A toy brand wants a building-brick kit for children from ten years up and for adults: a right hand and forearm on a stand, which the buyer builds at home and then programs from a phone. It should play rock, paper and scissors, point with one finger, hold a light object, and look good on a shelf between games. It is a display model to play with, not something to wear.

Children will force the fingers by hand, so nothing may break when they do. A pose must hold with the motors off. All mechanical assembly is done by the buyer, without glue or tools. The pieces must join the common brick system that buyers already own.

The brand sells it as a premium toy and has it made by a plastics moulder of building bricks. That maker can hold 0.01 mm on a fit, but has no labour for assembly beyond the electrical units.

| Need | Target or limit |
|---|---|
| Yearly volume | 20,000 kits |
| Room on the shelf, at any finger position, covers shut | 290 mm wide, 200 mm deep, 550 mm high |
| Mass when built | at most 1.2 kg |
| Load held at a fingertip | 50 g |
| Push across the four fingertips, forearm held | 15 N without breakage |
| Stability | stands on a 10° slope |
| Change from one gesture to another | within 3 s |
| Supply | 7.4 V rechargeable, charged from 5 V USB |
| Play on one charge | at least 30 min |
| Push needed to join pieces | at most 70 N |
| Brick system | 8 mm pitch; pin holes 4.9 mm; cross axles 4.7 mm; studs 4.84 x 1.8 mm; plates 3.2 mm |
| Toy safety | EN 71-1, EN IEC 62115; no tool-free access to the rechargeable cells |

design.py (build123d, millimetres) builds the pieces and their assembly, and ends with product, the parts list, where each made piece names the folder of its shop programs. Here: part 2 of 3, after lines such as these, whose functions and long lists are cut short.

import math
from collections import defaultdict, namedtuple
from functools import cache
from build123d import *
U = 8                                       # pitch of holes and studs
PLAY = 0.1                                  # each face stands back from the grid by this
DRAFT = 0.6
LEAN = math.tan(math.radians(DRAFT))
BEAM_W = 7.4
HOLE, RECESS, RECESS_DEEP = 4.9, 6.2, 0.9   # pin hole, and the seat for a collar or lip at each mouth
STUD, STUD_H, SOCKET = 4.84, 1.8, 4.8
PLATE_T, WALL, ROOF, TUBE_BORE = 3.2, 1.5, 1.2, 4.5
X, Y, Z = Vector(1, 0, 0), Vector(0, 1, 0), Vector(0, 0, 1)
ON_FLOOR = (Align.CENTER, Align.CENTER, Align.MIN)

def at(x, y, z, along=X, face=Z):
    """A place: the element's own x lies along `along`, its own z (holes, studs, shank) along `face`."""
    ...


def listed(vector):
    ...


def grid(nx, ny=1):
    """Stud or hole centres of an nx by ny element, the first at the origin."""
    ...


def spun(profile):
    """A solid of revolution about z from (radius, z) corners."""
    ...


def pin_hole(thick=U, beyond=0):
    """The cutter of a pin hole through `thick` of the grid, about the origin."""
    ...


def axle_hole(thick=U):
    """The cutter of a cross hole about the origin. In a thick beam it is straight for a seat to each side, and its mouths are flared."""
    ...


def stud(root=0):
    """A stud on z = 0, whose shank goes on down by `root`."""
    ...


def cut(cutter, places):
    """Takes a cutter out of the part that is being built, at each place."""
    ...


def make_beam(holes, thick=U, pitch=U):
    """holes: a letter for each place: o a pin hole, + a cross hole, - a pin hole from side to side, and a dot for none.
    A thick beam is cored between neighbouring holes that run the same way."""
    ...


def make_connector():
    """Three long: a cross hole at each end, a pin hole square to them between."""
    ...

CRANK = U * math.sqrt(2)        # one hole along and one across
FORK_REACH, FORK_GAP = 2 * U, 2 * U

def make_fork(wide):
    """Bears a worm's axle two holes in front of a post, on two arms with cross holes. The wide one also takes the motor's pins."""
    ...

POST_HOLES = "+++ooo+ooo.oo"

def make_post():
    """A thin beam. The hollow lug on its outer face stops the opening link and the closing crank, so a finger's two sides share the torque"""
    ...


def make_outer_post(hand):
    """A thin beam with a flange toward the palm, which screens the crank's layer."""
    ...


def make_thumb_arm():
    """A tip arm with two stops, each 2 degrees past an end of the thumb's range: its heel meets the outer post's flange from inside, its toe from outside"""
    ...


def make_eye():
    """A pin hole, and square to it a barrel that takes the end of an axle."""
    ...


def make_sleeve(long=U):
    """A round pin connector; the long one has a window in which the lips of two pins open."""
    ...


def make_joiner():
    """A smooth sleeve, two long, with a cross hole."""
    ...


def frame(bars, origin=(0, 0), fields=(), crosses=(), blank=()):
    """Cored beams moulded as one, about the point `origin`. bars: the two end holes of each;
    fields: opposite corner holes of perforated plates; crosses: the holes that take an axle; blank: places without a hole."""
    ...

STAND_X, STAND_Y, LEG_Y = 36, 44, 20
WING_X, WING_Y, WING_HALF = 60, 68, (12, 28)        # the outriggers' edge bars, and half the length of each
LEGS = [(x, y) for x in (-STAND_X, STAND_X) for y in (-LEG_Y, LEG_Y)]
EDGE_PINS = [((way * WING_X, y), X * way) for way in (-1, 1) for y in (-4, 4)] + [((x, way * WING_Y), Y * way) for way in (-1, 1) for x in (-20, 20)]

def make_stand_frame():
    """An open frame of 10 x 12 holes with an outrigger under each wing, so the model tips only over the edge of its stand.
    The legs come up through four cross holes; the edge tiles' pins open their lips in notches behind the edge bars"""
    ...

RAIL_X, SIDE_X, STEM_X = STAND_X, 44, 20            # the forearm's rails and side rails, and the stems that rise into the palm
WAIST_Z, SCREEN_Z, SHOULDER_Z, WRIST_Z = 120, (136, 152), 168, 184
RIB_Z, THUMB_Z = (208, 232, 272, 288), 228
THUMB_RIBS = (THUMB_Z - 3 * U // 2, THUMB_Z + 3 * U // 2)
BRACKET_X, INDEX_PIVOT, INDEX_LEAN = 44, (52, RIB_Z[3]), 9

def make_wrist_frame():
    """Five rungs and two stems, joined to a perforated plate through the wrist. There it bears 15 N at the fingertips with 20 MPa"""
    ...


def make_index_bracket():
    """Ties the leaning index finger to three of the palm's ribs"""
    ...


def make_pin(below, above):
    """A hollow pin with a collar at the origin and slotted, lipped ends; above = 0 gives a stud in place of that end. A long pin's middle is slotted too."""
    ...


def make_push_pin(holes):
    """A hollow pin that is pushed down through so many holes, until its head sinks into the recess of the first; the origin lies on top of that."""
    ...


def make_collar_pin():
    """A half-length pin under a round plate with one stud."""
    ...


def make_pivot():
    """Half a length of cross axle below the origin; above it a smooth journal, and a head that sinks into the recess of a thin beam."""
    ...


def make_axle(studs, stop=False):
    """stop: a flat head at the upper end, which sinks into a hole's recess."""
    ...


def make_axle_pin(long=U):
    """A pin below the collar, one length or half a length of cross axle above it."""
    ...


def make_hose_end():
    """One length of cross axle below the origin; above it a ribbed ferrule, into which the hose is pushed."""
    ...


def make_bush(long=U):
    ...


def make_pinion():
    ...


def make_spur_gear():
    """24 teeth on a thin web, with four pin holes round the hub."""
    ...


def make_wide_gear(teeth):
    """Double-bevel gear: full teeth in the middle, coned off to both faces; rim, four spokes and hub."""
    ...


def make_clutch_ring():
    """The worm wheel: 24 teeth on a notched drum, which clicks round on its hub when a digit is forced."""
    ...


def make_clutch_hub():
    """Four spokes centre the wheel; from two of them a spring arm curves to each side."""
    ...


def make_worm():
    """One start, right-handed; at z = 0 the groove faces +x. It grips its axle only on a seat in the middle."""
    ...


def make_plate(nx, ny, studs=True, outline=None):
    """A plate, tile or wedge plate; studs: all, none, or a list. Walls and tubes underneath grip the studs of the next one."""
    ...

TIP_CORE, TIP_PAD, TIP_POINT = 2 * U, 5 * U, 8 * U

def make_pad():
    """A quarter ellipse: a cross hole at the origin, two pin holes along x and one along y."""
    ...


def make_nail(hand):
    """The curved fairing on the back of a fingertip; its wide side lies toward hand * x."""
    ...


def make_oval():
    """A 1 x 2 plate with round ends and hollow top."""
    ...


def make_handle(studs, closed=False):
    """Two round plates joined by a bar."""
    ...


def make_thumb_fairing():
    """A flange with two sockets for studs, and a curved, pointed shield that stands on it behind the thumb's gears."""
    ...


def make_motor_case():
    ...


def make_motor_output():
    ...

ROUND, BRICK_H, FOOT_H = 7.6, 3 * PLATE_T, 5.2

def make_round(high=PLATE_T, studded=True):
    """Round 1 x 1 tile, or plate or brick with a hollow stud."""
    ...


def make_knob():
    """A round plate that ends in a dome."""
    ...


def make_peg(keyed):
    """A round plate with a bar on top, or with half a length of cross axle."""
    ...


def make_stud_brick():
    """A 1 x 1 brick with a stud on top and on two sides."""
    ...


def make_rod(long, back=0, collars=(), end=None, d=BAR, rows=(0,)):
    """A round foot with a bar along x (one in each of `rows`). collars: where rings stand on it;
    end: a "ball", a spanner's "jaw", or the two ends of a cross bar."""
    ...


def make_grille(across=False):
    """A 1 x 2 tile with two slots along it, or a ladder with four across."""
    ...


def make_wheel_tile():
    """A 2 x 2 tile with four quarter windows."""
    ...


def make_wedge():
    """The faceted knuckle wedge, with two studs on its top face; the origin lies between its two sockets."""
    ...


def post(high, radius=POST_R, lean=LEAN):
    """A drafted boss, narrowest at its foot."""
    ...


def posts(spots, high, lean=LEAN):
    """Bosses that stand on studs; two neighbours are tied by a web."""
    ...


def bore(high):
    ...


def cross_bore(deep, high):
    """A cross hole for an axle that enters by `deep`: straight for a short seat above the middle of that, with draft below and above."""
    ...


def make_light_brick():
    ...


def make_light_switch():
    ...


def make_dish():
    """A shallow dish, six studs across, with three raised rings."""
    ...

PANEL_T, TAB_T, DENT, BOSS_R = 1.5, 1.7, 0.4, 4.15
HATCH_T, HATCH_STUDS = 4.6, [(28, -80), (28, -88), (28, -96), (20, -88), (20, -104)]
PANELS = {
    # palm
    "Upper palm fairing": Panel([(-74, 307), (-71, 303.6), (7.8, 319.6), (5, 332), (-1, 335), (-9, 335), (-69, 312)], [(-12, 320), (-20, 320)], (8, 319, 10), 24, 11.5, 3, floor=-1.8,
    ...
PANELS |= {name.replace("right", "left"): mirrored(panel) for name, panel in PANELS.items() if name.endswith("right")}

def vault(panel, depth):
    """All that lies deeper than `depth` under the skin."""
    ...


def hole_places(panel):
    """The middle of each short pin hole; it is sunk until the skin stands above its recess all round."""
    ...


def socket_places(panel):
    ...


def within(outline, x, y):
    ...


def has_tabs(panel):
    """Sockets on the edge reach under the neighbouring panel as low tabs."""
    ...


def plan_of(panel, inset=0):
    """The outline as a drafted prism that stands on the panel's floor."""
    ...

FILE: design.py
def make_panel(name):
    panel = PANELS[name]
    x0, y0 = panel.sockets[0]
    plan, under, inside = plan_of(panel), vault(panel, PANEL_T), vault(panel, PANEL_T / 2)
    with BuildPart() as shell:
        add(plan)
        add(vault(panel, 0), mode=Mode.INTERSECT)
        if panel.rim:
            add(vault(panel, panel.rim), mode=Mode.SUBTRACT)
        if panel.rim != PANEL_T:
            add(plan_of(panel, WALL - PLAY) & under, mode=Mode.SUBTRACT)
        feet = posts(socket_places(panel), 3 * U, 2 * LEAN if panel.keyed == U else LEAN) & inside
        if has_tabs(panel):
            feet -= Pos(0, 0, TAB_T) * Solid.make_box(600, 600, U, Plane((-300, -300, 0))) - plan
        add(feet)
        for spot in socket_places(panel):
            add((Pos(spot) * (cross_bore(panel.keyed, 3 * U) if panel.keyed else bore(3 * U))) & under, mode=Mode.SUBTRACT)
        cut(axle_hole(2 * U), [(x - x0, y - y0) for x, y in panel.crosses])
        for x, y, wide, high in panel.dents:
            with BuildSketch(Plane.XY.offset(30)) as mark:
                with Locations((x - x0, y - y0)):
                    Circle(wide / 2) if wide == high else RectangleRounded(wide, high, 0.5)
            add(extrude(mark.sketch, -60, mode=Mode.PRIVATE) - vault(panel, DENT), mode=Mode.SUBTRACT)
        for x, y, floor in panel.studs:
            add(Pos(x - x0, y - y0, floor) * stud(floor) - inside)
        for place in hole_places(panel):
            add((Pos(place) * Pos(0, 0, PLAY - U / 4) * post(2 * U, BOSS_R)) & inside)
            cut(pin_hole(U / 2, U), [place])
    return shell.part


BOX_L, BOX_W, BOX_D, BOX_SEAM, BOX_WALL = 8 * U - 0.6, 4 * U - 2 * PLAY, 4 * U - 2 * PLAY, 24, 1.6
BOX_PINS, RIB = [(-2.5 * U, 0), (2.5 * U, 0)], 1.4
BOX_SCREWS, SCREW_D, SCREW_LONG, SCREW_SEAT = [(-25.5, 9), (25.5, -9)], 2.2, 9.5, BOX_SEAM + 1.5
BOARD_L, BOARD_W, BOARD_T, BOARD_R, BOARD_HOLE = 59, 27.4, 1.6, 1.5, 2.4
PORTS, PORT = [(x, 9.5) for x in (-17, -8.5, 0, 8.5)], (6.6, 5.4)       # four keyed two-pin sockets, JST PH
USB_AT, USB = (-20, -9.5), (11, 7)                                      # room for a USB micro-B plug
BUTTON_AT, BUTTON_D, LAMP_AT, LAMP_D = (6.5, -8.5), 4.2, (15.5, -10.5), 2
PACK_L, PACK_W, PACK_T = 35, 26, 13                                     # two lithium pouch cells 602530 with their protection board, over the sleeve
PACK_PLAY, PACK_FLOOR = 0.4, 4.4                                        # it lies on ribs, above the ends of the box's pins
PACK_TOP = PACK_FLOOR + PACK_T
PACK_PORT, PACK_PITCH = (-24, -0.5), 2.5                                # a keyed three-pin socket under the board, JST XH
PIN_ROW, SOCKET_FLOOR = 0.55, 0.76                                      # a socket's pins stand off its middle, and its floor off the board
MOTOR_PLUG_H, PACK_PLUG_H = 7.2, 7.5
GRIP = (7.8, 11, 8)                                                     # what a motor's plug shows outside the cover


def box_body(z, high, inset=0):
    """The box's outline from the seam toward its back (high < 0) or its face, with draft."""
    with BuildPart() as body:
        with BuildSketch(Plane.XY.offset(z)):
            RectangleRounded(BOX_L - 2 * inset, BOX_W - 2 * inset, 3 - inset)
        extrude(amount=abs(high), dir=Z * math.copysign(1, high), taper=DRAFT)
    return body.part


def make_box_shell():
    boss, top = SCREW_D, BOX_SEAM - BOARD_T
    with BuildPart() as shell:
        add(box_body(BOX_SEAM, PLAY - BOX_SEAM))
        add(box_body(BOX_SEAM, BOX_WALL + PLAY - BOX_SEAM, BOX_WALL), mode=Mode.SUBTRACT)
        with Locations(*[(x, y, 1) for x, y in BOX_PINS]):
            Cone(BEAM_W / 2 + 0.1, BEAM_W / 2, U / 2 - RECESS_DEEP - 1, align=ON_FLOOR)
        with Locations(*[(x, y, 1) for x, y in BOX_SCREWS]):
            Cone(boss + 0.25, boss, top - 1, align=ON_FLOOR)
        with Locations(*[(x, y, top) for x, y in BOX_SCREWS]):
            Cone(0.8, 0.9, SCREW_LONG - 1, align=(Align.CENTER, Align.CENTER, Align.MAX), mode=Mode.SUBTRACT)
        with Locations(*BOX_SCREWS):
            Cone(1.4, 1.2, 12, align=ON_FLOOR, mode=Mode.SUBTRACT)
        wall, ends = BOX_W / 2 - 1, PACK_L + 2 * PACK_PLAY + RIB
        # pairs of ribs on both long walls: under the battery, beside it, at its ends, and under the board's edges
        for apart, reach, high in ((2 * U, 0, PACK_FLOOR), (2 * U, PACK_W / 2 + PACK_PLAY, PACK_TOP), (ends, U + 1, PACK_TOP), (ends, BOARD_W / 2 - 1.5, top)):
            with BuildSketch(Plane.XY.offset(1)):
                with GridLocations(apart, wall + reach, 2, 2):
                    Rectangle(RIB, wall - reach)
            extrude(amount=high - 1, taper=DRAFT)
        cut(pin_hole(U / 2), [(x, y, U / 4) for x, y in BOX_PINS])
    return shell.part


def make_box_cover():
    with BuildPart() as cover:
        add(box_body(BOX_SEAM, BOX_D - BOX_SEAM))
        add(box_body(BOX_SEAM, BOX_D - BOX_SEAM - BOX_WALL, BOX_WALL), mode=Mode.SUBTRACT)
        with Locations(*[(x, y, BOX_SEAM) for x, y in BOX_SCREWS]):
            Cone(3.5, 3.6, BOX_D - BOX_SEAM - 1, align=ON_FLOOR)
            Cylinder(BOARD_HOLE / 2, U, align=ON_FLOOR, mode=Mode.SUBTRACT)
        with Locations(*[(x, y, SCREW_SEAT) for x, y in BOX_SCREWS]):
            Cone(2.3, 2.4, U, align=ON_FLOOR, mode=Mode.SUBTRACT)
        with BuildSketch(Plane.XY.offset(BOX_D)):
            with Locations(*PORTS):
                Rectangle(*PORT)
            with Locations(USB_AT):
                RectangleRounded(*USB, 1.5)
            for spot, d in ((BUTTON_AT, BUTTON_D), (LAMP_AT, LAMP_D)):
                with Locations(spot):
                    Circle(d / 2)
        extrude(amount=-BOX_WALL, mode=Mode.SUBTRACT)
    return cover.part


def make_board():
    with BuildPart() as board:
        with BuildSketch():
            RectangleRounded(BOARD_L, BOARD_W, BOARD_R)
            with Locations(*BOX_SCREWS):
                Circle(BOARD_HOLE / 2, mode=Mode.SUBTRACT)
        extrude(amount=BOARD_T)
    return board.part


def make_battery():
    with BuildPart() as battery:
        Box(PACK_L, PACK_W, PACK_T, align=ON_FLOOR)
        fillet(battery.edges().filter_by(Axis.X), 1.8)
    return battery.part


def make_foam_pad():
    """As it is squeezed, by 28 %, between the battery and the board."""
    with BuildPart() as pad:
        Box(20, 10, BOX_SEAM - BOARD_T - PACK_TOP, align=ON_FLOOR)
    return pad.part


def make_plug(ways, pitch, nose, flange, high, grip=None):
    """A crimp housing, about the foot of its row of contacts. nose: the part that enters the socket; flange: its outline above that;
    grip: a block moulded on, with a hollow for finger and thumb at each end."""
    with BuildPart() as plug:
        with Locations((0, PIN_ROW)):
            Box(*nose, align=ON_FLOOR)
        with Locations((0, PIN_ROW, nose[2])):
            Box(*flange, high - nose[2], align=ON_FLOOR)
        if grip:
            with BuildSketch(Plane.XY.offset(high)):
                with Locations((0, PIN_ROW)):
                    RectangleRounded(*grip[:2], 1.5)
            extrude(amount=grip[2])
            with Locations(*[at(0, PIN_ROW + way * (grip[1] / 2 + 2.5), high + grip[2] / 2, Y, X) for way in (-1, 1)]):
                Cylinder(3, grip[0], mode=Mode.SUBTRACT)
        with GridLocations(pitch, 1, ways, 1):
            Box(0.64, 0.64, high - 2, align=ON_FLOOR, mode=Mode.SUBTRACT)
    return plug.part


def make_screw():
    with BuildPart() as screw:
        add(spun([(0, -SCREW_LONG), (0.2, -SCREW_LONG), (SCREW_D / 2, 1.8 - SCREW_LONG), (SCREW_D / 2, 0), (2.1, 0), (2.1, 1.1), (1.4, 1.8), (0, 1.8)]))
    return screw.part


# ---- The kit's elements. grips: points in the element's own frame that the next element fills when the two are joined ----
Element = namedtuple("Element", "maker sizes colour material grips", defaults=("black", "ABS", ()))
POM = "acetal (POM)"
COLOURS = {"black": "#161616", "white": "#f2f2f2", "orange": "#f28c14", "grey": "#9ea3a3", "dark": "#55565a", "red": "#c3140f", "blue": "#1553b4",
           "tan": "#d9c18a", "gold": "#d4ac48", "silver": "#c4c4c6"}


def shank(*heights, how="snap"):
    return [((0, 2.9, z), how) for z in heights]


def crossed(low, high):
    return [((1.45, 1.45, z + 2), "press") for z in range(low, high, U // 2)]


def seated(spots):
    return [((x + 2, y, STUD_H / 2), "press") for x, y in spots]


def wing(outline, studs=True, colour="black"):
    """A wedge plate's recipe from its outline about its first stud."""
    nx, ny = (int(max(corner[k] for corner in outline) // U) + 1 for k in (0, 1))
    return Element(make_plate, (nx, ny, studs, outline), colour, grips=seated(spot for spot in grid(nx, ny) if within(outline, *spot)))


ELEMENTS = {
    **{f"Beam {n}": Element(make_beam, ("o" * n,)) for n in (2, 3, 4, 8, 9, 10, 11, 12, 15)},
    "Flip beam 11": Element(make_beam, ("o-o-o-o-o-o",)),
    "Forearm rail": Element(make_beam, ("ooooo-o-o-ooo-o-o-oo",)),
    "Side rail": Element(make_beam, ("o-o-ooo--o----oo",)),
    "Hatch rail": Element(make_beam, ("+-o-o-+",), "white"),
    "Index rail": Element(make_beam, ("-o-oooooo",)),
    "Foot": Element(make_beam, ("++--",)),
    "Long foot": Element(make_beam, ("++----",)),
    "Post": Element(make_post, ()),
    "Thumb post": Element(make_beam, (POST_HOLES.replace(".", "o"), U / 2)),
    "Outer post right": Element(make_outer_post, (-1,)),
    "Outer post left": Element(make_outer_post, (1,)),
    "Thin beam 3": Element(make_beam, ("ooo", U / 2)),
    "Thin beam 5": Element(make_beam, ("+ooo+", U / 2)),
    "Link": Element(make_beam, ("+ooooo", U / 2), "orange"),
    "Crank": Element(make_beam, ("++", U / 2, CRANK)),
    "Tip arm": Element(make_beam, ("+o+", U / 2)),
    "Thumb arm": Element(make_thumb_arm, ()),
    "Tip strap": Element(make_beam, ("++", U / 2)),
    "Connector": Element(make_connector, ()),
    "Worm fork": Element(make_fork, (False,)),
    "Motor fork": Element(make_fork, (True,)),
    "Eye": Element(make_eye, ()),
    "Sleeve": Element(make_sleeve, ()),
    "Long sleeve": Element(make_sleeve, (2 * U,), "black", POM),
    "Joiner": Element(make_joiner, (), "white"),
    "Stand frame": Element(make_stand_frame, ()),
    "Wrist frame": Element(make_wrist_frame, ()),
    "Index bracket": Element(make_index_bracket, ()),
    "Pin": Element(make_pin, (U, U), "black", POM, shank(-4, 4)),
    "Long pin": Element(make_pin, (U, 2 * U), "blue", POM, shank(-4, 12) + shank(4, how="press")),
    **{f"Push pin {n}": Element(make_push_pin, (n,), "black", POM, shank(U // 2 - n * U) + shank(*range(U // 2 - (n - 1) * U, 0, U), how="press")) for n in (2, 3, 4)},
    "Half pin": Element(make_pin, (U, 0), "grey", POM, shank(-4)),
    "Stub pin": Element(make_pin, (U / 2, 0), "blue", POM, shank(-2)),
    "Three-quarter pin": Element(make_pin, (U / 2, U), "white", POM, shank(-2, 4)),
    "Pivot": Element(make_pivot, (), "tan", POM, crossed(-U // 2, 0)),
    "Collar pin": Element(make_collar_pin, (), "grey", POM, shank(-2)),
    "Axle pin": Element(make_axle_pin, (), "black", POM, shank(-4) + crossed(0, U)),
    "Short axle pin": Element(make_axle_pin, (U / 2,), "black", POM, shank(-4) + crossed(0, U // 2)),
    "Hose end": Element(make_hose_end, (), "grey", POM, crossed(-U, 0)),
    **{f"Axle {n}": Element(make_axle, (n,), "grey", POM, crossed(-n * U // 2, n * U // 2)) for n in (2, 3, 4, 5, 6, 8, 10)},
    "Stop axle 7": Element(make_axle, (7, True), "blue", POM, crossed(-28, 28)),
    "Leg axle": Element(make_axle, (3.5, True), "black", POM, crossed(-14, 14)),
    "Bush": Element(make_bush, (), "grey", POM),
    "Half bush": Element(make_bush, (U / 2,), "grey", POM),
    "Pinion": Element(make_pinion, (), "black", POM),
    "Spur gear": Element(make_spur_gear, (), "grey", POM),
    "Wide gear 20": Element(make_wide_gear, (20,), "grey", POM),
    "Wide gear 28": Element(make_wide_gear, (28,), "black", POM),
    "Clutch ring": Element(make_clutch_ring, (), "grey", "PA6"),
    "Clutch hub": Element(make_clutch_hub, (), "dark", POM),
    "Worm": Element(make_worm, (), "dark", POM),
    "Pad": Element(make_pad, (), "orange"),
    "Nail left": Element(make_nail, (1,), "orange"),
    "Nail right": Element(make_nail, (-1,), "orange"),
    "Oval plate": Element(make_oval, (), "orange", grips=seated(grid(2))),
    "Thumb fairing": Element(make_thumb_fairing, (), "orange", grips=[((x, 2, -1), "press") for x in (0, U)]),
    "Link rod": Element(make_handle, (3,), "gold", grips=seated([(0, 0), (3 * U, 0)])),
    "Handle": Element(make_handle, (2, True), "dark", grips=seated([(0, 0), (2 * U, 0)])),
    **{f"Plate {ny}x{nx}": Element(make_plate, (nx, ny), grips=seated(grid(nx, ny))) for ny, nx in ((1, 2), (1, 4), (2, 2), (2, 4), (2, 8), (4, 4), (4, 6), (5, 8))},
    **{f"Tile {ny}x{nx}": Element(make_plate, (nx, ny, False), grips=seated(grid(nx, ny))) for ny, nx in ((1, 2), (1, 4), (1, 8), (2, 2))},
    "Front wing": wing([(12, -4), (76, -4), (92, 44), (68, 44), (68, 20), (20, 20), (20, 44), (-4, 44)]),
    "Side wing": wing([(-4, 4), (4, 4), (4, -4), (24, -4), (28, 2), (28, 38), (24, 44), (4, 44), (4, 36), (-4, 36)]),
    "Left palm plate": wing([(-4, -4), (60, -4), (60, 76), (28, 76), (-4, 60)]),
    "Right palm plate": wing([(-4, 4), (36, 4), (36, -4), (60, -4), (60, 4), (68, 4), (68, 44), (60, 44), (60, 76), (36, 76), (36, 92), (-4, 92)]),
    "Thumb side back plate": wing([(20, -4), (60, -4), (60, 44), (28, 44), (28, 60), (-4, 60), (-4, 44)],
                                  [(8, 56), (16, 40), (24, 48), (24, 56), (32, 8), (32, 16), (40, 24), (48, 0), (48, 40), (56, 24)], "white"),
    "Edge side back plate": wing([(-4, -4), (36, -4), (52, 28), (52, 76), (-4, 76)]),
    "Round tile": Element(make_round, (PLATE_T, False), "grey", grips=seated(grid(1))),
    "Round plate": Element(make_round, (), grips=seated(grid(1))),
    "Round brick": Element(make_round, (BRICK_H,), grips=seated(grid(1))),
    "Knob": Element(make_knob, (), "red", grips=seated(grid(1))),
    "Bar plate": Element(make_rod, (12,), grips=seated(grid(1))),
    "Lever": Element(make_rod, (14, 0, (), "ball", 1.6), grips=seated(grid(1))),
    "Spanner": Element(make_rod, (14, 0, (), "jaw", 2.4), "grey", grips=seated(grid(1))),
    "Tee bar": Element(make_rod, (7, 0, (), (-8, 8)), "silver", grips=seated(grid(1))),
    "Hand rail": Element(make_rod, (9, 0, (), (-4, 26)), "grey", grips=seated(grid(1))),
    "Twin barrel": Element(make_rod, (11, 2.5, (5.5, 9.5), None, 2.8, (-2, 2)), "silver", grips=seated(grid(1))),
    "Peg": Element(make_peg, (False,), "grey", grips=seated(grid(1))),
    "Axle plate": Element(make_peg, (True,), "blue", grips=seated(grid(1)) + [((1.45, 1.45, PLATE_T + 2), "press")]),
    "Stud brick": Element(make_stud_brick, (), "tan", grips=seated(grid(1))),
    "Piston": Element(make_rod, (24, 0, (10, 17)), "grey", grips=seated(grid(1))),
    "Long bar": Element(make_rod, (46, 6), grips=seated(grid(1))),
    "Grille": Element(make_grille, (), "grey", grips=seated(grid(2))),
    "Ladder": Element(make_grille, (True,), "grey", grips=seated(grid(2))),
    "Wheel tile": Element(make_wheel_tile, (), "gold", grips=seated(grid(2, 2))),
    "Knuckle wedge": Element(make_wedge, (), "orange", grips=seated([(-U / 2, 0), (U / 2, 0)])),
    "Dish": Element(make_dish, (), "clear", "PC", seated(grid(1))),
    **{name: Element(make_panel, (name,), "orange" if "strip" in name else "white", grips=[] if panel.keyed else seated(socket_places(panel)))
       for name, panel in PANELS.items()},
    "Box shell": Element(make_box_shell, (), "dark"),
    "Box cover": Element(make_box_cover, (), "grey"),
    "Board": Element(make_board, (), "green", "FR4"),
    "Motor case": Element(make_motor_case, ()),
    "Motor output": Element(make_motor_output, ()),
    "Light brick": Element(make_light_brick, (), grips=seated(grid(2, 2))),
    "Light switch": Element(make_light_switch, ()),
    "Battery": Element(make_battery, ()),
    "Motor plug": Element(make_plug, (2, 2, (4.4, 3, 4.95), (5.8, 4.5), MOTOR_PLUG_H, GRIP)),
    "Battery plug": Element(make_plug, (3, PACK_PITCH, (8.4, 4.25, 6.35), (9.8, 5.7), PACK_PLUG_H)),
    "Foam pad": Element(make_foam_pad, ()),
    "Screw": Element(make_screw, ()),
}
LACQUERED = ("Link rod", "Nameplate", "Roller")     # sprayed with metallic lacquer; the other gold and silver trim is coloured through
MOTOR = "medium brick gear motor 7.4 V 2 W, planetary, 300 rpm, 0.09 N m stalled, with flat lead"
LIGHT = "light brick 2 x 2 with blue LED, button cells and detented turn switch"

BOUGHT = {"Motor case": {"bought": MOTOR, "finish": COLOURS["dark"] + " plastic", "grams": 30}, "Motor output": {"bought": MOTOR, "finish": COLOURS["orange"] + " plastic", "grams": 0.4},
          "Light brick": {"bought": LIGHT, "finish": "#7fe4ff plastic", "grams": 4}, "Light switch": {"bought": LIGHT, "finish": "white plastic", "grams": 0.3},
          "Battery": {"bought": "lithium battery pack 2S 602530, 7.4 V, 0.45 Ah, 3 A, with protection and balancing board, thermistor and leads", "finish": "aluminium", "grams": 21},
          "Motor plug": {"bought": "plug JST PHR-2, 2 A, in a grip moulded on its lead", "finish": "black plastic", "grams": 0.9},
          "Battery plug": {"bought": "plug JST XHP-3, 3 A, crimped on its leads", "finish": "white plastic", "grams": 0.3},
          "Foam pad": {"bought": "self-adhesive foam pad 20 x 10 x 7", "material": "foam", "finish": "black rubber", "grams": 0.2},
          "Screw": {"bought": "TAPPING 2.2x9.5"}}


def element_of(piece):
    """A piece is an element in its usual colour, or in the colour that its name begins with."""
    colour, _, rest = piece.partition(" ")
    name = piece if piece in ELEMENTS else rest[0].upper() + rest[1:]
    return name, ELEMENTS[name] if piece in ELEMENTS else ELEMENTS[name]._replace(colour=colour.lower())


def entry(piece):
    """The piece's line in the parts list."""
    name, element = element_of(piece)
    finish = {"clear": "clear blue", "green": "green"}.get(element.colour) or COLOURS[element.colour] + (" paint" if name in LACQUERED else " plastic")
    return BOUGHT.get(piece) or {"folder": name.lower().replace(" ", "_").replace("-", "_"), "material": element.material, "finish": finish}


# ---- Building: every element is laid in the order in which it goes on ----
TRAVEL = 6 * U
places, body_of = defaultdict(list), {}
joints, loops, couples, stops, drives, tools, taped = ([] for _ in range(7))


class Stage:
    """A stage of the build: a sub-assembly with a frame of its own."""

    def __init__(self, name, frame=Location(), steps=None, body="frame"):
        self.name, self.frame, self.steps, self.body = name, frame, [] if steps is None else steps, body

    def seen_from(self, frame, body="frame"):
        """The same stage, measured from another frame inside it."""
        return Stage(self.name, self.frame * frame, self.steps, body)

    def point(self, *point):
        return listed((self.frame * Pos(*point)).position)

    def way(self, direction):
        return listed((self.frame * Pos(direction)).position - self.frame.position)

    def put(self, piece, way, *spots, body="frame", travel=TRAVEL):
        """Pushes a copy of the piece on at each spot, coming from `way`."""
        names = []
        for spot in spots:
            places[piece].append(self.frame * spot)
            names.append(f"{piece}-{len(places[piece])}")
            body_of[names[-1]] = body
            self.steps.append({"put": names[-1:], "from": self.way(way), "travel": travel})
        return names[0]

    def pin(self, piece, way, *points, body="frame"):
        """Pins, sleeves and studs that lie along `way`."""
        across = X if abs(way.X) < 0.5 else Z
        return self.put(piece, way, *[at(*point, across, way) for point in points], body=body)

    def trim(self, *rows):
        """Studded elements on this face: (piece, x, y, plates high, angle); a panel needs only its name, and may be shifted."""
        for piece, *where in rows:
            x, y, level, angle = (*where, 0, 0, 0, 0)[:4]
            first = PANELS[name].sockets[0] if (name := element_of(piece)[0]) in PANELS else (0, 0)
            self.put(piece, Z, Pos(x, y, level * PLATE_T) * Rot(0, 0, angle) * Pos(*first), body=self.body, travel=4 * U)

    def studs(self, *spots):
        """Half pins in the holes under this face."""
        self.pin("Half pin", Z, *[(x, y, 0) for x, y in spots], body=self.body)

    def clad(self, name, on_pins=False, pins=()):
        """A panel, on axle pins or half pins if there is no plate under it, and the coloured pins that show in its holes."""
        panel = PANELS[name]
        if panel.keyed:
            self.pin("Axle pin" if panel.keyed == U else "Short axle pin", Z, *[(x, y, 0) for x, y in panel.sockets])
        elif on_pins:
            self.studs(*panel.sockets)
        self.trim((name,))
        for colour, place in zip(pins, hole_places(panel)):
            self.put(colour, Z, Pos(*panel.sockets[0]) * Pos(place) * Pos(0, 0, U / 4), body=self.body)

    def pinned(self, piece, way, spot, *points, pin="Pin"):
        """Pins into what is there, and the piece on to them."""
        self.pin(pin, way, *points)
        return self.put(piece, way, spot)

    def together(self):
        """The last two pieces are one bought unit."""
        last = self.steps.pop()
        self.steps[-1]["put"] += last["put"]

    def join(self, stage, way, travel=TRAVEL):
        """Sets a finished stage on this one."""
        self.steps += [{"group": stage.name, "steps": stage.steps}, {"put": ["@" + stage.name], "from": self.way(way), "travel": travel}]

    def hinge(self, name, on, point, axis=X, **more):
        joints.append({"name": name, "type": "hinge", "on": on, "moves": name, "at": self.point(*point), "axis": self.way(axis), **more})


def couple(follows, drive, ratio, follower, driver, **more):
    couples.append({"follows": follows, "drive": drive, "ratio": ratio, "between": [follower, driver], **more})


@cache
def built(name):
    return ELEMENTS[name].maker(*ELEMENTS[name].sizes)


def shape(piece):
    return built(element_of(piece)[0])


def copies(piece):
    return [place * shape(piece) for place in places[piece]]


def found_joins():
    """An element holds to whatever fills its grips within the same body: lips snap; crosses, studs and the middle of a long pin press."""
    boxes = {piece: shape(piece).bounding_box() for piece in places}
    filled = cache(lambda piece, point: shape(piece).solid().is_inside(point))
    laid = [(f"{piece}-{k}", piece, place, place.inverse(), tuple((place * Pos(boxes[piece].center())).position), boxes[piece].diagonal / 2)
            for piece, spots in places.items() for k, place in enumerate(spots, 1)]
    pairs = {}
    for name, piece, place, *_ in laid:
        for grip, how in element_of(piece)[1].grips:
            spot = place * Pos(*grip)
            point = tuple(spot.position)
            for other, kind, _, back, middle, reach in laid:
                if other != name and body_of[other] == body_of[name] and math.dist(point, middle) < reach:
                    own = tuple(round(v, 2) for v in (back * spot).position)
                    if all(low < v < high for low, v, high in zip(boxes[kind].min, own, boxes[kind].max)) and filled(kind, own):
                        pairs[name, other] = how
    return [[*pair, how] for pair, how in pairs.items()]


# ---- Digits. The origin is the middle of the pinion shaft; z runs up the post, and turning about +x closes. ----
WHEEL, CROSS_SHAFT, CRANK_SHAFT, IDLER, KNUCKLE = -3 * U, -2 * U, 2 * U, 4 * U, 5 * U    # axles along the post
FORKS, TIES, FOOT = (-U, -5 * U), (-6 * U, -7 * U), (-8 * U, -9 * U)  # worm bearings, ties to the feet, the feet's pin holes
LINK, TAIL, COUPLER = 3 * U, 2 * U, 2 * U
POST, CRANK_LAYER, OUTER, WIDE = 6, 10, 14, 20                      # middles of the layers across a digit
CRANK_RANGE, THUMB_RANGE = (58, 134), (0, 125)                      # just short of their stops; the crank's stroke bends the knuckle from 28 to 82 degrees
WORM_RATIO = 24
# Motor to crank or thumb 24 x 20/28 x 3 = 51 to 1; the worm (7 degrees of lead) holds the pose. Speeds are those without load.
# The clutch sets the peak: of its 0.39 N m, 0.3 reaches a crank, and 0.12 gets through the thumb's row of four pinions.
FINGER_DRIVE, THUMB_DRIVE = {"rated": 0.2, "peak": 0.3, "speed": 35}, {"rated": 0.1, "peak": 0.12, "speed": 35}


def swing(z, angle, x=0):
    """The frame of something that has turned by `angle` about the axle at height z."""
    return Pos(x, 0, z) * Rot(angle, 0, 0)


def flat(x, z=0, y=0, along=Z):
    """A gear, bush or beam in the layer x of a digit."""
    return at(x, y, z, along, X)


def meshed(angle, teeth, mate, bearing):
    """The angle of a gear with `mate` teeth that meshes, in the direction `bearing`, with one that stands at `angle`."""
    return bearing + 180 + 180 / mate - (angle - bearing) * teeth / mate


def tail_of(knuckle):
    """Where the link's last hole lies, as y and z from the crank shaft."""
    return TAIL * math.sin(math.radians(knuckle)), KNUCKLE - CRANK_SHAFT - TAIL * math.cos(math.radians(knuckle))


def crank_of(knuckle):
    """The crank's angle from hanging straight down, for an angle of the knuckle."""
    y, z = tail_of(knuckle)
    reach = math.hypot(y, z)
    return math.degrees(math.atan2(y, -z) - math.acos((CRANK ** 2 + reach ** 2 - COUPLER ** 2) / (2 * CRANK * reach)))


def fingertip(tip, hand, body):
    """Core, pad and nail, as a stage that slides on between the tip's two arms."""
    tip.put("Connector", X, flat(0, TIP_CORE), body=body)
    tip.put("Axle 2", X, flat(0, TIP_CORE + 2 * U), body=body)
    tip.put("Tip strap", -X, flat(-POST, TIP_PAD - U), body=body)
    tip.put("Axle 2", X, flat(0, TIP_PAD), body=body)
    pad = tip.put("Pad", X, flat(0, TIP_PAD), body=body)
    tip.put("Tip strap", X, flat(POST, TIP_PAD - U), body=body)
    nail = Stage(f"{body} nail", tip.frame)
    nail.put("Nail left" if hand > 0 else "Nail right", Y, Location(), body=body)
    nail.pin("Blue pin", -Z, (0, U, TIP_PAD - U), body=body)
    nail.put("Sleeve", -Z, at(0, U, TIP_PAD - 1.5 * U), body=body)
    for k in (1, 2):
        nail.pin("Orange half pin", X * -hand, (-hand * U / 2, U, TIP_PAD + k * U), body=body)
        tip.pin("Orange half pin", X * -hand, (-hand * U / 2, 0, TIP_PAD + k * U), body=body)
    for k in (1, 2):
        nail.put("Oval plate", X * -hand, at(-hand * U / 2, 0, TIP_PAD + k * U, Y, X * -hand), body=body)
    tip.join(nail, X * -hand)
    tools.append({"on": pad, "at": tip.point(0, -U, TIP_PAD + 1.5 * U), "payload_kg": 0.05})


def worm_wheel(stage, name, shaft_angle, side):
    """In the middle layer: the worm wheel's axle with its slip clutch."""
    wheel = swing(WHEEL, meshed(shaft_angle, 20, 28, 180))
    stage.put("Axle 4", X, wheel * flat(side * U), body=f"{name} wheel")
    clutch = Stage(f"{name} clutch", stage.frame)
    ring = clutch.put("Clutch ring", X, wheel * flat(0), body=f"{name} wheel")
    clutch.put("Clutch hub", X, wheel * flat(0), body=f"{name} wheel")
    stage.join(clutch, X)
    return ring


def worm_unit(stage, name, shaft_angle, side, ring):
    """Worm, forks and motor are threaded on the worm's axle, and go on from the palm side. Returns the motor's two parts."""
    body, face = f"{name} worm", FORKS[1] - U / 2
    worm = Pos(0, -FORK_REACH, 0) * Rot(0, 0, 90 + WORM_RATIO * (meshed(shaft_angle, 20, 28, 180) - 90))
    unit = Stage(f"{name} worm unit", stage.frame)
    unit.put("Stop axle 7", Z, worm * Pos(0, 0, WHEEL + 0.8), body=body)
    unit.put("Bush", -Z, worm, body=body, travel=8 * U)
    unit.put("Worm fork", -Z, at(0, -FORK_REACH, FORKS[0]), travel=8 * U)
    screw = unit.put("Worm", -Z, worm * Pos(0, 0, WHEEL), body=body)
    unit.put("Motor fork", -Z, at(0, -FORK_REACH, FORKS[1]))
    case = unit.pinned("Motor case", -Z, at(0, -FORK_REACH, face), (-U, -FORK_REACH, face), (U, -FORK_REACH, face))
    output = unit.put("Motor output", -Z, worm * Pos(0, 0, face), body=body)
    unit.together()
    stage.join(unit, -Y)
    stage.put("Black axle 4", X * side, flat(0, FORKS[0]))
    stage.put("Thin beam 3", X * side, flat(side * CRANK_LAYER, WHEEL + U, along=-Z))
    stage.hinge(f"{name} wheel", "frame", (0, 0, WHEEL))
    stage.hinge(body, "frame", (0, -FORK_REACH, WHEEL), Z)
    couple(body, f"{name} wheel", WORM_RATIO, screw, ring)
    return [case, output]


def feet(stage, left, right):
    """Three axles tie the two posts together; the lower two carry the feet."""
    stage.put("Black axle 4", X, *[flat(0, z) for z in (FORKS[1], *TIES)])
    for way, piece in ((-1, left), (1, right)):
        stage.put(piece, X * way, flat(way * 1.5 * U, TIES[0], along=-Z))


def inner_post(stage, side, piece="Post"):
    stage.put(piece, X, at(side * POST, 0, TIES[1], Z, X * side))


def outer_post(stage, side):
    stage.put("Outer post right" if side > 0 else "Outer post left", X * side, at(side * OUTER, 0, FORKS[1], Z, X * -side))


def wide_gears(stage, name, shaft_angle, side, small="Wide gear 20"):
    """Outside the outer post, from the worm wheel's axle to the pinion shaft."""
    wheel = swing(WHEEL, meshed(shaft_angle, 20, 28, 180))
    follower = stage.put("Wide gear 28" if side > 0 else "White wide gear 28", X * side, wheel * flat(side * WIDE), body=f"{name} wheel")
    couple(f"{name} wheel", f"{name} shaft", -20 / 28, follower, stage.put(small, X * side, swing(0, shaft_angle) * flat(side * WIDE), body=f"{name} shaft"))


def finger(stage, name, knuckle, curl, side, hand, rods, motor=True):
    """A finger is stacked along +x. knuckle, curl: the angles of link and tip from upright; side: where the wide gears lie;
    hand: the wide side of its nail; rods: the sides that carry a gold rod."""
    crank_angle = crank_of(knuckle)
    shaft_angle, idler_angle = meshed(crank_angle, 24, 8, 180), meshed(crank_angle, 24, 8, 0)
    sun_angle = meshed(idler_angle, 8, 8, 0)
    planet_angle = meshed(sun_angle, 8, 8, knuckle)
    curl -= math.remainder(curl - meshed(planet_angle, 8, 24, knuckle), 360 / 24)       # the tip is timed to a whole tooth
    shaft, crank, idler, sun = swing(0, shaft_angle), swing(CRANK_SHAFT, crank_angle), swing(IDLER, idler_angle), swing(KNUCKLE, sun_angle)
    link = swing(KNUCKLE, knuckle)
    planet, tip = link * swing(U, planet_angle - knuckle), link * swing(LINK, curl - knuckle)
    crank_pin, tail_pin = (crank * Pos(0, 0, -CRANK)).position, (link * Pos(0, 0, -TAIL)).position
    b = {part: f"{name} {part}" for part in ("knuckle", "tip", "crank", "shaft", "idler", "sun", "planet")}

    def linkage(way):
        """One side's crank, link, coupler and trim, pushed on from outside."""
        out, coupler = X * way, f"{name} {'right' if way > 0 else 'left'} coupler"
        stage.put("Crank", out, crank * flat(way * CRANK_LAYER, along=-Z), body=b["crank"])
        stage.put("Link", out, link * flat(way * CRANK_LAYER, -TAIL), body=b["knuckle"])
        stage.put("Black half bush", out, tip * flat(way * OUTER), body=b["tip"])
        stage.put("Thin beam 3", out, flat(way * OUTER, crank_pin.Z, crank_pin.Y, tail_pin - crank_pin), body=coupler)
        stage.put("Pivot", out, crank * at(way * 1.5 * U, 0, -CRANK, Z, out), body=b["crank"])
        stage.put("Pivot", out, link * at(way * 1.5 * U, 0, -TAIL, Z, out), body=b["knuckle"])
        if way in rods:
            stage.put("Collar pin", out, *[link * at(way * 1.5 * U, 0, z, Z, out) for z in (-U, 2 * U)], body=b["knuckle"])
            stage.put("Link rod", out, link * at(way * (1.5 * U + PLATE_T), 0, -U, Z, out), body=b["knuckle"])
        stage.hinge(coupler, b["crank"], (way * OUTER, crank_pin.Y, crank_pin.Z))
        loops.append({"between": [coupler, b["knuckle"]], "at": stage.point(way * OUTER, tail_pin.Y, tail_pin.Z), "axis": stage.way(X)})

    inner_post(stage, -1)
    piece, middle = ("Red axle 4", U) if side > 0 else ("Red axle 5", -U / 2)       # the little finger's shaft reaches on toward the ring finger
    stage.put(piece, X, shaft * flat(middle), body=b["shaft"])
    stage.put("Red axle 4", X, crank * flat(0), body=b["crank"])
    stage.put("Axle 2", X, idler * flat(0), body=b["idler"])
    stage.put("Axle 3", X, sun * flat(0), body=b["sun"])
    gears = {"shaft": stage.put("Pinion", X, shaft * flat(0), body=b["shaft"]), "crank": stage.put("Spur gear", X, crank * flat(0), body=b["crank"]),
             "idler": stage.put("Pinion", X, idler * flat(0), body=b["idler"]), "sun": stage.put("Pinion", X, sun * flat(0), body=b["sun"])}
    stage.put("Axle 3", X, planet * flat(0), body=b["planet"])
    stage.put("Black half bush", -X, planet * flat(-POST), body=b["planet"])
    gears["planet"] = stage.put("Pinion", X, planet * flat(0), body=b["planet"])
    stage.put("Axle 4", X, tip * flat(0), body=b["tip"])
    gears["tip"] = stage.put("Spur gear", X, tip * flat(0), body=b["tip"])
    stage.put("Black half bush", X, planet * flat(POST), body=b["planet"])
    stage.put("Tip arm", -X, tip * flat(-POST), body=b["tip"])
    stage.put("Axle 2", X, tip * flat(0, TIP_CORE), body=b["tip"])
    end = Stage(f"{name} fingertip", stage.frame * tip)
    fingertip(end, hand, b["tip"])
    stage.join(end, X)
    stage.put("Tip arm", X, tip * flat(POST), body=b["tip"])
    if motor:
        ring = worm_wheel(stage, name, shaft_angle, side)
    else:
        # This gear meshes with nothing: it only keeps the cross shaft in its place between the posts.
        stage.put("Red axle 5", X, swing(CROSS_SHAFT, shaft_angle) * flat(U / 2), body="little shaft")
        stage.put("Wide gear 20", X, swing(CROSS_SHAFT, shaft_angle) * flat(0), body="little shaft")
    inner_post(stage, 1)
    for way in (-1, 1):
        linkage(way)
    stage.put("Half bush", X * side, shaft * flat(side * CRANK_LAYER), body=b["shaft"])
    stage.put("Half bush", X * -side, crank * flat(-side * OUTER), body=b["crank"])
    if motor:
        drives.append({"joint": b["crank"], "by": worm_unit(stage, name, shaft_angle, side, ring), **FINGER_DRIVE})
    feet(stage, "Foot" if name in ("little", "index") else "Long foot", "Long foot")
    outer_post(stage, side)
    if motor:
        stage.put("Thin beam 5", X * -side, flat(-side * OUTER, FORKS[1]))
        wide_gears(stage, name, shaft_angle, side)

    stage.hinge(b["crank"], "frame", (0, 0, CRANK_SHAFT), **({"range": [round(end - crank_angle, 2) for end in CRANK_RANGE]} if motor else {}))
    for part, z in (("shaft", 0), ("idler", IDLER), ("sun", KNUCKLE)):
        stage.hinge(b[part], "frame", (0, 0, z))
    stage.hinge(b["knuckle"], b["sun"], (0, 0, KNUCKLE))        # the links turn on the sun's axle, and roll the planet round it
    stage.hinge(b["planet"], b["knuckle"], tuple(planet.position))
    stage.hinge(b["tip"], b["knuckle"], tuple(tip.position))
    if motor:
        couple(b["shaft"], b["crank"], -24 / 8, gears["shaft"], gears["crank"])
    else:
        couple(b["crank"], b["shaft"], -8 / 24, gears["crank"], gears["shaft"])
    couple(b["idler"], b["crank"], -24 / 8, gears["idler"], gears["crank"])
    couple(b["sun"], b["idler"], -1, gears["sun"], gears["idler"])
    couple(b["planet"], b["knuckle"], 1, gears["planet"], gears["sun"], planet=True)
    couple(b["tip"], b["planet"], -8 / 24, gears["tip"], gears["planet"])
    return shaft_angle


def ring_coupling(stage, shaft_angle):
    """Three pinions beside the ring finger's outer post pass the cross shaft's turn on to its own shaft.
    The idler runs between two bearings: that post, and the short post of the middle finger"""
    idler = swing(-U, meshed(shaft_angle, 8, 8, 0))
    stage.put("Black joiner", -X, swing(CROSS_SHAFT, shaft_angle) * flat(-2 * U), body="little shaft")
    low = stage.put("Pinion", X, swing(CROSS_SHAFT, shaft_angle) * flat(WIDE), body="little shaft")
    stage.put("Black axle 2", X, idler * flat(WIDE), body="ring coupling")
    middle = stage.put("Pinion", X, idler * flat(WIDE), body="ring coupling")
    high = stage.put("Pinion", X, swing(0, shaft_angle) * flat(WIDE), body="ring shaft")
    stage.hinge("ring coupling", "frame", (WIDE, 0, -U))
    couple("ring coupling", "little shaft", -1, middle, low)
    couple("ring shaft", "ring coupling", -1, high, middle)


def thumb(stage, angle):
    """The thumb's post lies flat; a row of four pinions turns its tip."""
    tip, turn, driver = swing(KNUCKLE, angle), angle, ("thumb", 24)
    inner_post(stage, -1, "Thumb post")
    stage.put("Axle 3", X, tip * flat(0), body="thumb")
    gear = stage.put("Spur gear", X, tip * flat(0), body="thumb")
    stage.hinge("thumb", "frame", (0, 0, KNUCKLE), range=[end - angle for end in THUMB_RANGE])
    for k in (3, 2, 1, 0):
        body, turn = f"thumb idler {k}" if k else "thumb shaft", meshed(turn, driver[1], 8, 180)
        stage.put("Axle 2" if k else "Black axle 4", X, swing(k * U, turn) * flat(0 if k else U), body=body)
        pinion = stage.put("Pinion", X, swing(k * U, turn) * flat(0), body=body)
        stage.hinge(body, "frame", (0, 0, k * U))
        couple(body, driver[0], -driver[1] / 8, pinion, gear)
        gear, driver = pinion, (body, 8)
    ring = worm_wheel(stage, "thumb", turn, 1)
    inner_post(stage, 1, "Thumb post")
    end = Stage("thumb tip", stage.frame * tip)
    fingertip(end, 1, "thumb")
    end.put("Axle 3", X, flat(0, TIP_CORE), body="thumb")
    stage.join(end, tip.z_axis.direction)
    for way in (-1, 1):
        stage.put("Black half bush", X * way, tip * flat(way * POST, TIP_CORE), body="thumb")
        stage.put("Thumb arm" if way > 0 else "Tip arm", X * way, tip * flat(way * CRANK_LAYER), body="thumb")
    stage.put("Black half bush", X, swing(0, turn) * flat(CRANK_LAYER), body="thumb shaft")
    drives.append({"joint": "thumb", "by": worm_unit(stage, "thumb", turn, 1, ring), **THUMB_DRIVE})
    feet(stage, "Long foot", "Long foot")
    outer = Stage("thumb outer post", stage.frame)
    outer_post(outer, 1)
    outer.pinned("Thumb fairing", -X, at(CRANK_LAYER, 0, U, Z, -X), (1.5 * U, 0, U), (1.5 * U, 0, 2 * U), pin="Black stub pin")
    stage.join(outer, X)
    wide_gears(stage, "thumb", turn, 1, "Black wide gear 20")


# ---- Where things stand. Holes lie at odd multiples of 4 in x and y, and at multiples of 8 in z. ----
def row(x, y, z):
    """A beam that runs to the right from this hole, with its holes along y."""
    return at(x, y, z, X, Y)


def column(x, y, z):
    """A beam that rises from this hole, with its holes along y."""
    return at(x, y, z, Z, Y)


def between(start, end, holes):
    return at(*start, Vector(end) - Vector(start), holes)


def lean_for(pivot, arm, anchor, link):
    """The turn, anticlockwise and nearest to none, that brings the point `arm` from `pivot` to the length `link` from `anchor`."""
    u, v = anchor[0] - pivot[0], anchor[1] - pivot[1]
    reach, long = math.hypot(u, v), math.hypot(*arm)
    spread = math.acos((reach ** 2 + long ** 2 - link ** 2) / (2 * reach * long))
    return min((math.degrees(math.remainder(math.atan2(v, u) + way * spread - math.atan2(arm[1], arm[0]), 2 * math.pi)) for way in (-1, 1)), key=abs)


HALF_TURNS = (Location(), Rot(0, 0, 180))
RAIL_Y, BAR_Y = 12, 4                               # the forearm's four rails, and the two layers of cross bars between them
RAIL_Z, LEG_Z, SILL_Z, STOP_Z, BOX_Z = 24, 32, 40, 48, 72
BOX = at(0, -2 * U, BOX_Z, -X, Y)                   # its button, lamp and sockets face the hatch, which is the rear panel
FLAP_Y, FLAP_LINK, FLAP_ANCHOR = 20, 11 * U, 96     # the orange beams hang here, and a four-hole link holds them out
FLAP_LEAN = lean_for((-FLAP_Y, SHOULDER_Z), (0, -FLAP_LINK), (-RAIL_Y, FLAP_ANCHOR), 3 * U)
HINGE_BAR, HATCH_RANGE = -9 * U, (-93, 0)
SIDE_LINK, SIDE_ANCHOR = 15 * U, 56
SIDE_LEAN = lean_for((SIDE_X, SHOULDER_Z), (0, -SIDE_LINK), (RAIL_X, SIDE_ANCHOR), 3 * U)
POST_Y, RIB_Y, SPINE_Y = 4, 12, 20                  # palm: the layers of posts, ribs and spines
THUMB_X, THUMB_Y = 76, -4
FACE_Y, BACK_Y = -24, 24                            # undersides of the plates
LITTLE, RING, MIDDLE = Pos(-48, POST_Y, 336), Pos(-16, POST_Y, 352), Pos(24, POST_Y, 360)
INDEX = Pos(INDEX_PIVOT[0], POST_Y, INDEX_PIVOT[1]) * Rot(0, INDEX_LEAN, 0) * Pos(1.5 * U, 0, -FOOT[1])
THUMB = at(THUMB_X, THUMB_Y, THUMB_Z, -Z, X)
POSE = {"little": (51, 80), "ring": (51, 68), "middle": (40, 50), "index": (35, 43), "thumb": 78}       # link and tip from upright
LEAD_T, LANE_X = 1.6, -15.2
CORE_AT, SWITCH_RANGE = (4, 272), (0, 90)


def stand(model):
    """The legs' heads lie under the frame, so they can't be pulled out of it."""
    base = Stage("stand")
    base.put("Stand frame", Z, Pos(0, 0, U / 2))
    for x, y in LEGS:
        base.put("Leg axle", -Z, at(x, y, 1.75 * U, X, -Z))
        base.put("Black half bush", Z, Pos(x, y, 1.25 * U))
        base.put("Black bush", Z, Pos(x, y, 2 * U))
    for spot, way in EDGE_PINS:
        base.pin("Half pin", way, Vector(*spot, U / 2) + way * U / 2)
    for half in HALF_TURNS:
        top = base.seen_from(half * Pos(0, 0, U))
        top.studs(*[(x, y) for x in (-28, 28) for y in (-STAND_Y, -28)], *[(x, -WING_Y) for x in (-12, 12)], *[(x, y) for x in (STAND_X, WING_X) for y in (-12, 12)])
        top.trim(("Front wing", -44, -WING_Y), ("Side wing", STAND_X, -20))
        top.put("Tile 1x8", -Y, at(-WING_HALF[1], -WING_Y - U / 2, -U / 2, X, -Y))
        top.put("Tile 1x4", X, at(WING_X + U / 2, -WING_HALF[0], -U / 2, Y, X))
    base.seen_from(Pos(0, 0, U + PLATE_T)).trim(("Gold nameplate",))
    model.join(base, Z)


def side_foot(way, y):
    """The lowest hole of a side rail."""
    return way * (SIDE_X + SIDE_LINK * math.sin(math.radians(SIDE_LEAN))), y, SHOULDER_Z - SIDE_LINK * math.cos(math.radians(SIDE_LEAN))


def forearm_half(name, half, front):
    """One of the two ladders of the forearm: two rails, their cross bars (behind, the wrist frame) and the legs' eyes. Returns it, and behind, the hatch's stop."""
    ladder = Stage(name, half)
    out, seam, layer = -Y, -2 * BAR_Y, -BAR_Y
    bar = lambda z, piece="Beam 10", x=RAIL_X: (piece, row(-x, layer, z), [z])
    bars = [bar(z) for z in (RAIL_Z, SILL_Z, STOP_Z)]
    if front:
        bars += [bar(WAIST_Z), bar(SHOULDER_Z + U), bar(SHOULDER_Z, "Beam 12", SIDE_X)]
    else:
        bars += [("Wrist frame", at(0, layer, SHOULDER_Z, X, -Y), [WAIST_Z, *SCREEN_Z, SHOULDER_Z])]
    ladder.put("Forearm rail", out, column(-RAIL_X, -RAIL_Y, RAIL_Z))
    for piece, spot, levels in bars:
        ladder.pinned(piece, -out, spot, *[(-RAIL_X, seam, z) for z in levels])
    ladder.pinned("Forearm rail", out, column(RAIL_X, -RAIL_Y, RAIL_Z), *[(RAIL_X, seam, z) for *_, levels in bars for z in levels])
    if front:
        ladder.pinned("Beam 2", -out, row(RAIL_X - U, layer, SCREEN_Z[0]), (RAIL_X, seam, SCREEN_Z[0]))

    def pillar(x, z):
        ladder.pinned("Long sleeve", out, at(x, seam - U, z, X, Y), (x, seam, z))
        return ladder.pinned("Sleeve", out, at(x, seam - 2.5 * U, z, X, Y), (x, seam - 2 * U, z), pin="Blue pin")

    for way in (-1, 1):
        x = way * (RAIL_X - U)
        ladder.pinned("White beam 3", out, column(x, -RAIL_Y, SHOULDER_Z - U), (x, seam, SHOULDER_Z))
        ladder.pinned("Black bush", out, at(x, -RAIL_Y, RAIL_Z, X, Y), (x, seam, RAIL_Z), pin="Blue axle pin")
        pillar(x, SILL_Z)
        ladder.pinned("Beam 4", -out, between((way * RAIL_X, layer, SIDE_ANCHOR), side_foot(way, layer), Y), (way * RAIL_X, seam, SIDE_ANCHOR))
        ladder.pinned("Eye", out, at(way * RAIL_X, -LEG_Y, LEG_Z, -Z, Y), (way * RAIL_X, seam - U, LEG_Z))
    return ladder, None if front else pillar(U / 2, STOP_Z)


def side_rails(stage):
    """The two leaning side rails of one face of the forearm, each held out by a link."""
    seam = -2 * BAR_Y
    for way in (-1, 1):
        rail = between((way * SIDE_X, -RAIL_Y, SHOULDER_Z), side_foot(way, -RAIL_Y), Y)
        stage.pinned("Side rail", -Y, rail, (way * SIDE_X, seam, SHOULDER_Z), side_foot(way, seam), pin="Blue pin")


def control_box():
    box = Stage("control box", BOX)
    box.put("Box shell", Z, Location())
    battery = box.put("Battery", Z, Pos(0, 0, PACK_FLOOR))
    taped.append([box.put("Foam pad", Z, Pos(0, 2, PACK_TOP)), battery, "glue"])
    board = Stage("plugged board", BOX * Pos(0, 0, BOX_SEAM - BOARD_T))
    board.put("Board", Z, Location())
    board.put("Battery plug", -Z, at(*PACK_PORT, -SOCKET_FLOOR, Y, -Z))
    box.join(board, Z)
    box.put("Box cover", Z, Location())
    box.put("Screw", Z, *[Pos(x, y, SCREW_SEAT) for x, y in BOX_SCREWS])
    return box


def forearm(model):
    """Returns the hatch's stop."""
    rear, stop = forearm_half("forearm", HALF_TURNS[1], False)
    core = rear.seen_from(HALF_TURNS[1])
    screen = core.seen_from(at(0, 0, 0, X, -Y))
    screen.studs(*[(x, z) for x in (-12, 12) for z in SCREEN_Z])
    screen.trim(("Plate 4x6", -20, SCREEN_Z[0]), *[("Blue tile 1x4", x, SCREEN_Z[0], 1, 90) for x in (-4, 12)])
    core.pin("Pin", -Y, *[(way * x, 0, z) for way in (-1, 1) for x, z in ((STEM_X, RAIL_Z), (STEM_X - U, WAIST_Z), (STEM_X, SHOULDER_Z + U))], (-4, 0, SHOULDER_Z), (12, 0, SHOULDER_Z))
    core.join(forearm_half("front ladder", HALF_TURNS[0], True)[0], -Y)
    core.pinned("Beam 10", -Y, row(-RAIL_X, -SPINE_Y, BOX_Z), (-RAIL_X, -2 * U, BOX_Z), (RAIL_X, -2 * U, BOX_Z))
    core.put("Three-quarter pin", Y, *[at(x, -2 * U, BOX_Z, X, -Y) for x, _ in BOX_PINS])
    core.join(control_box(), Y)
    model.join(core, Z)
    return stop


def strut(stage, top, bottom, axle):
    """A red strut: two eyes on an axle, with two black half bushes."""
    rod = Stage(f"strut {len(places['Red eye'])}", stage.frame * between(top, bottom, Y))
    long = math.dist(top, bottom)
    rod.put(axle, X, at(long / 2, 0, 0, Y, X))
    for way in (-1, 1):
        rod.put("Black half bush", X * way, at(long / 2 + way * 6, 0, 0, Y, X))
        rod.put("Red eye", X * way, at(long / 2 + way * long / 2, 0, 0, X * -way))
    stage.pin("Pin", -Y, *[(x, y + U / 2, z) for x, y, z in (top, bottom)])
    stage.join(rod, -Y)


def interlocked(face, middle, sides):
    """Panels that share a rail: the tabs of each slide under its neighbour, and they go on together."""
    face.studs(*[socket for name in middle + sides for socket in PANELS[name].sockets])
    skin = Stage(f"{middle[0].lower()} {len(places[middle[0]]) + 1} with its sides", face.frame, body=face.body)
    skin.trim(*[(name,) for name in middle])
    for name in sides:
        first = PANELS[name].sockets[0]
        skin.put(name, X * math.copysign(1, first[0]), Pos(*first), body=face.body)
    face.join(skin, Z)


def hatch(hung, stop):
    """Three panels on three rails. In front they are fixed, and hold the hose. Behind they are the hatch: it shuts on its stop, and stays
    where it is put on two friction pins in the orange beams. Returns the frame of the hose's socket, and the last of these pins."""
    body, pivot = "hatch" if stop else "frame", None
    stage = Stage("hatch" if stop else "front panel", hung.frame, body=body)
    stage.put("Axle 6" if stop else "Axle 10", X, flat(0, HINGE_BAR), body=body)
    lower = stage.put("Axle 8", X, flat(0, HINGE_BAR - 6 * U), body=body)
    stage.put("Hatch rail", -X, flat(-U / 2, HINGE_BAR, along=-Z), body=body)
    stage.put("White bush", X, flat(U / 2, HINGE_BAR), body=body)
    for way in (-1, 1):
        stage.put("Joiner", X * way, flat(way * 2 * U, HINGE_BAR), body=body)
        stage.put("Hatch rail", X * way, flat(way * 3.5 * U, HINGE_BAR, along=-Z), body=body)
        if stop:
            pivot = stage.put("Blue axle pin", X * way, at(way * 4 * U, 0, HINGE_BAR, Z, X * -way), body=body)
    skin = stage.seen_from(at(0, -U / 2, 0, X, -Y), body)
    for name in ("Hatch panel", "Narrow hatch wing", "Wide hatch wing"):
        skin.clad(name, True)
    high = HATCH_T / PLATE_T
    for way, angle in ((-1, 180), (1, 0)):
        first, middle, last, handle, _ = [(way * x, z) for x, z in HATCH_STUDS]
        skin.trim(("Round plate", *middle, high), ("Grille", *middle, high + 1, angle), ("Bar plate", *first, high, angle), ("Bar plate", *last, high, angle), ("Handle", *handle, high, -90))
    clip = Pos(*PANELS["Hatch panel"].sockets[0]) * Pos(hole_places(PANELS["Hatch panel"])[0])
    skin.put("Three-quarter pin", Z, clip * Pos(0, 0, U / 4), body=body)
    skin.put("White eye", Z, clip * Pos(0, 0, 0.75 * U) * Rot(0, 0, 90), body=body)
    hung.join(stage, -Y)
    if stop:
        stops.append({"joint": body, "at": HATCH_RANGE[1], "between": [lower, stop]})
    return skin.frame * clip * at(0, 1.5 * U, 0.75 * U, X, Y), pivot


def flap(stage, stop=None):
    """One face of the forearm: struts, fairings, the two orange beams and the panel between them; stop: where that is the hatch. Returns the frame of the hose's socket."""
    front = stop is None
    for x in (-4, 12):
        strut(stage, (x, -RAIL_Y, SHOULDER_Z + U * front), (x + U, -RAIL_Y, WAIST_Z), "Red axle 6" if front else "Red axle 5")
    face = stage.seen_from(at(0, -2 * BAR_Y, 0, X, -Y))
    face.clad("Long fairing")
    face.clad("Short fairing")
    face.put("White tile 1x4", Z, Pos(4, *PANELS["Short fairing"].studs[0][1:]))
    for x in (-28, 28):
        stage.pinned("White connector", -Y, column(x, -FLAP_Y, SHOULDER_Z - U), *[(x, -2 * U, SHOULDER_Z + z) for z in (-U, U)], pin="Axle pin")
    hung = stage.seen_from(Pos(0, -FLAP_Y, SHOULDER_Z) * Rot(FLAP_LEAN, 0, 0))
    socket, pivot = hatch(hung, stop)
    _, y, z = (Rot(-FLAP_LEAN, 0, 0) * Pos(0, FLAP_Y - RAIL_Y, FLAP_ANCHOR - SHOULDER_Z)).position
    for way in (-1, 1):
        out, x = X * way, way * RAIL_X
        beam = hung.pinned("Orange beam 15", out, flat(x, along=-Z), (way * 4 * U, 0, 0))
        hung.put("Long pin" if front else "Pin", out, at(way * 5 * U, 0, -FLAP_LINK, Z, -out))      # the long one locks the front panel
        hung.pinned("Beam 4", out, between((x + way * U, 0, -FLAP_LINK), (x + way * U, y, z), X), (way * 5 * U, y, z))
        cuff = Stage(f"cuff {len(places['White sleeve'])}", hung.frame)
        cuff.put("White beam 3", out, flat(x + way * U, -13 * U, along=-Z))
        cuff.pinned("White sleeve", -out, flat(x, -15 * U), *[(way * 5 * U, 0, -k * U) for k in (13, 14, 15)], pin="Blue pin")
        hung.join(cuff, out)
    if stop:
        hung.hinge("hatch", "frame", (0, 0, HINGE_BAR), range=list(HATCH_RANGE), holds_by=[pivot, beam])
    return socket


def side_armour(stage):
    side = stage.seen_from(Pos(SIDE_X, 0, SHOULDER_Z) * Rot(0, -SIDE_LEAN, 0) * at(U / 2, 0, 0, Y, X))
    interlocked(side, ["Upper strip", "Lower strip"], ["Side fairing left", "Side fairing right", "Side panel left", "Side panel right"])
    side.put("Long bar", Z, *[Pos(stud) * Rot(0, 0, -90) for stud in PANELS["Upper strip"].studs])
    for x, y, z in PANELS["Lower strip"].studs:
        side.put({-U: "Round plate", 0: "Gold bar plate", U: "Peg"}[x], Z, Pos(x, y, z) * Rot(0, 0, -90))


def standoff(stage, x, z, sleeves=2, last="Half pin"):
    """A pillar of long sleeves from a rib toward the palm's face; over the index bracket it stands on that one's long pin."""
    seam = RIB_Y - U / 2
    for k in range(sleeves):
        if k or x != BRACKET_X:
            stage.pin("Pin", -Y, (x, seam - 2 * k * U, z))
        stage.put("Long sleeve", -Y, at(x, seam - (2 * k + 1) * U, z, X, -Y))
    stage.pin(last, -Y, (x, seam - 2 * sleeves * U, z))


def wrist_standoff(stage, x, z):
    """The same, where the wrist frame is in the way."""
    stage.pinned("Sleeve", -Y, at(x, -U / 2, z, X, -Y), (x, 0, z), pin="Long pin")
    stage.put("Long sleeve", -Y, at(x, -2 * U, z, X, -Y))
    stage.pin("Half pin", -Y, (x, FACE_Y, z))

def palm_frame(model):
    """Six spines, eight ribs and the index bracket, stacked from the back and pinned to the wrist frame's stems.
    Four long pins stand out of the ribs for the fingers' feet. With the push pins that follow from the back, each finger is held at two levels or more"""
    palm = Stage("palm frame")
    low, heel_z, little_z, top = RIB_Z
    back, front = SPINE_Y - U / 2, RIB_Y - U / 2
    short, long = (-60, -36), (-28, -4, 12, 36)
    palm.put("Beam 15", Y, column(long[0], SPINE_Y, low))
    palm.pinned("Beam 11", -Y, row(-44, RIB_Y, low), (long[0], back, low))
    for x in long[1:]:
        palm.pinned("Beam 15", Y, column(x, SPINE_Y, low), (x, back, low))
    palm.pinned("Beam 11", -Y, row(-44, RIB_Y, heel_z), (long[1], back, heel_z), (long[3], back, heel_z))
    for piece, z in zip(("Beam 9", "Beam 10"), THUMB_RIBS):
        palm.pinned(piece, -Y, row(long[0], RIB_Y, z), (long[0], back, z), (long[3], back, z))
    palm.pinned("Beam 15", -Y, row(short[0], RIB_Y, top), (long[0], back, top), pin="Long pin")
    palm.pinned("Beam 4", -Y, row(long[2], RIB_Y, top + U), (long[3], back, top + U), pin="Long pin")
    for piece, x in zip(("Flip beam 11", "Beam 9"), short):
        palm.pinned(piece, Y, column(x, SPINE_Y, little_z - 2 * U), (x, back, top))
    palm.pinned("Beam 15", -Y, row(short[0], RIB_Y, little_z), *[(x, back, little_z) for x in short], pin="Long pin")
    palm.pinned("Beam 2", -Y, row(short[1], RIB_Y, little_z - 2 * U), (long[0], back, little_z - 2 * U))
    bracket = Stage("index bracket")
    bracket.put("Index bracket", Y, at(BRACKET_X, SPINE_Y, little_z, X, -Y))
    bracket.pin("Long pin", -Y, (BRACKET_X, back, little_z), (BRACKET_X, back, top), (INDEX_PIVOT[0], back, top))
    bracket.pin("Pin", -Y, (BRACKET_X, back, THUMB_RIBS[1]), (INDEX_PIVOT[0], back, little_z))
    palm.join(bracket, Y)
    # Eight pins reach through the wrist frame for the thumb's feet: these four, and four push pins. When its clutch slips, the outer ones are pulled with 14 N.
    palm.pin("Long pin", -Y, *[(THUMB_X + FOOT[0] - k * U, front, z) for k in (1, 3) for z in THUMB_RIBS])
    model.join(palm, Y)
    model.pin("Push pin 2", Y, *[(x, back, z) for x in (-STEM_X, STEM_X) for z in RIB_Z[:3]])
    wrist = Stage("wrist")
    wrist.put("Beam 10", Y, row(-RAIL_X, RIB_Y, WRIST_Z))
    wrist.pin("Long pin", -Y, *[(way * x, front, WRIST_Z) for way in (-1, 1) for x in (RAIL_X - U, RAIL_X)])
    model.join(wrist, Y)
    model.put("Beam 10", -Y, row(-RAIL_X, -BAR_Y, WRIST_Z))
    model.pin("Push pin 3", Y, (-STEM_X, back, WRIST_Z), (STEM_X, back, WRIST_Z))
    model.pinned("Beam 8", -Y, row(-STEM_X - U, -BAR_Y, WRIST_Z + U), *[(way * (STEM_X + U), 0, WRIST_Z + U) for way in (-1, 1)])
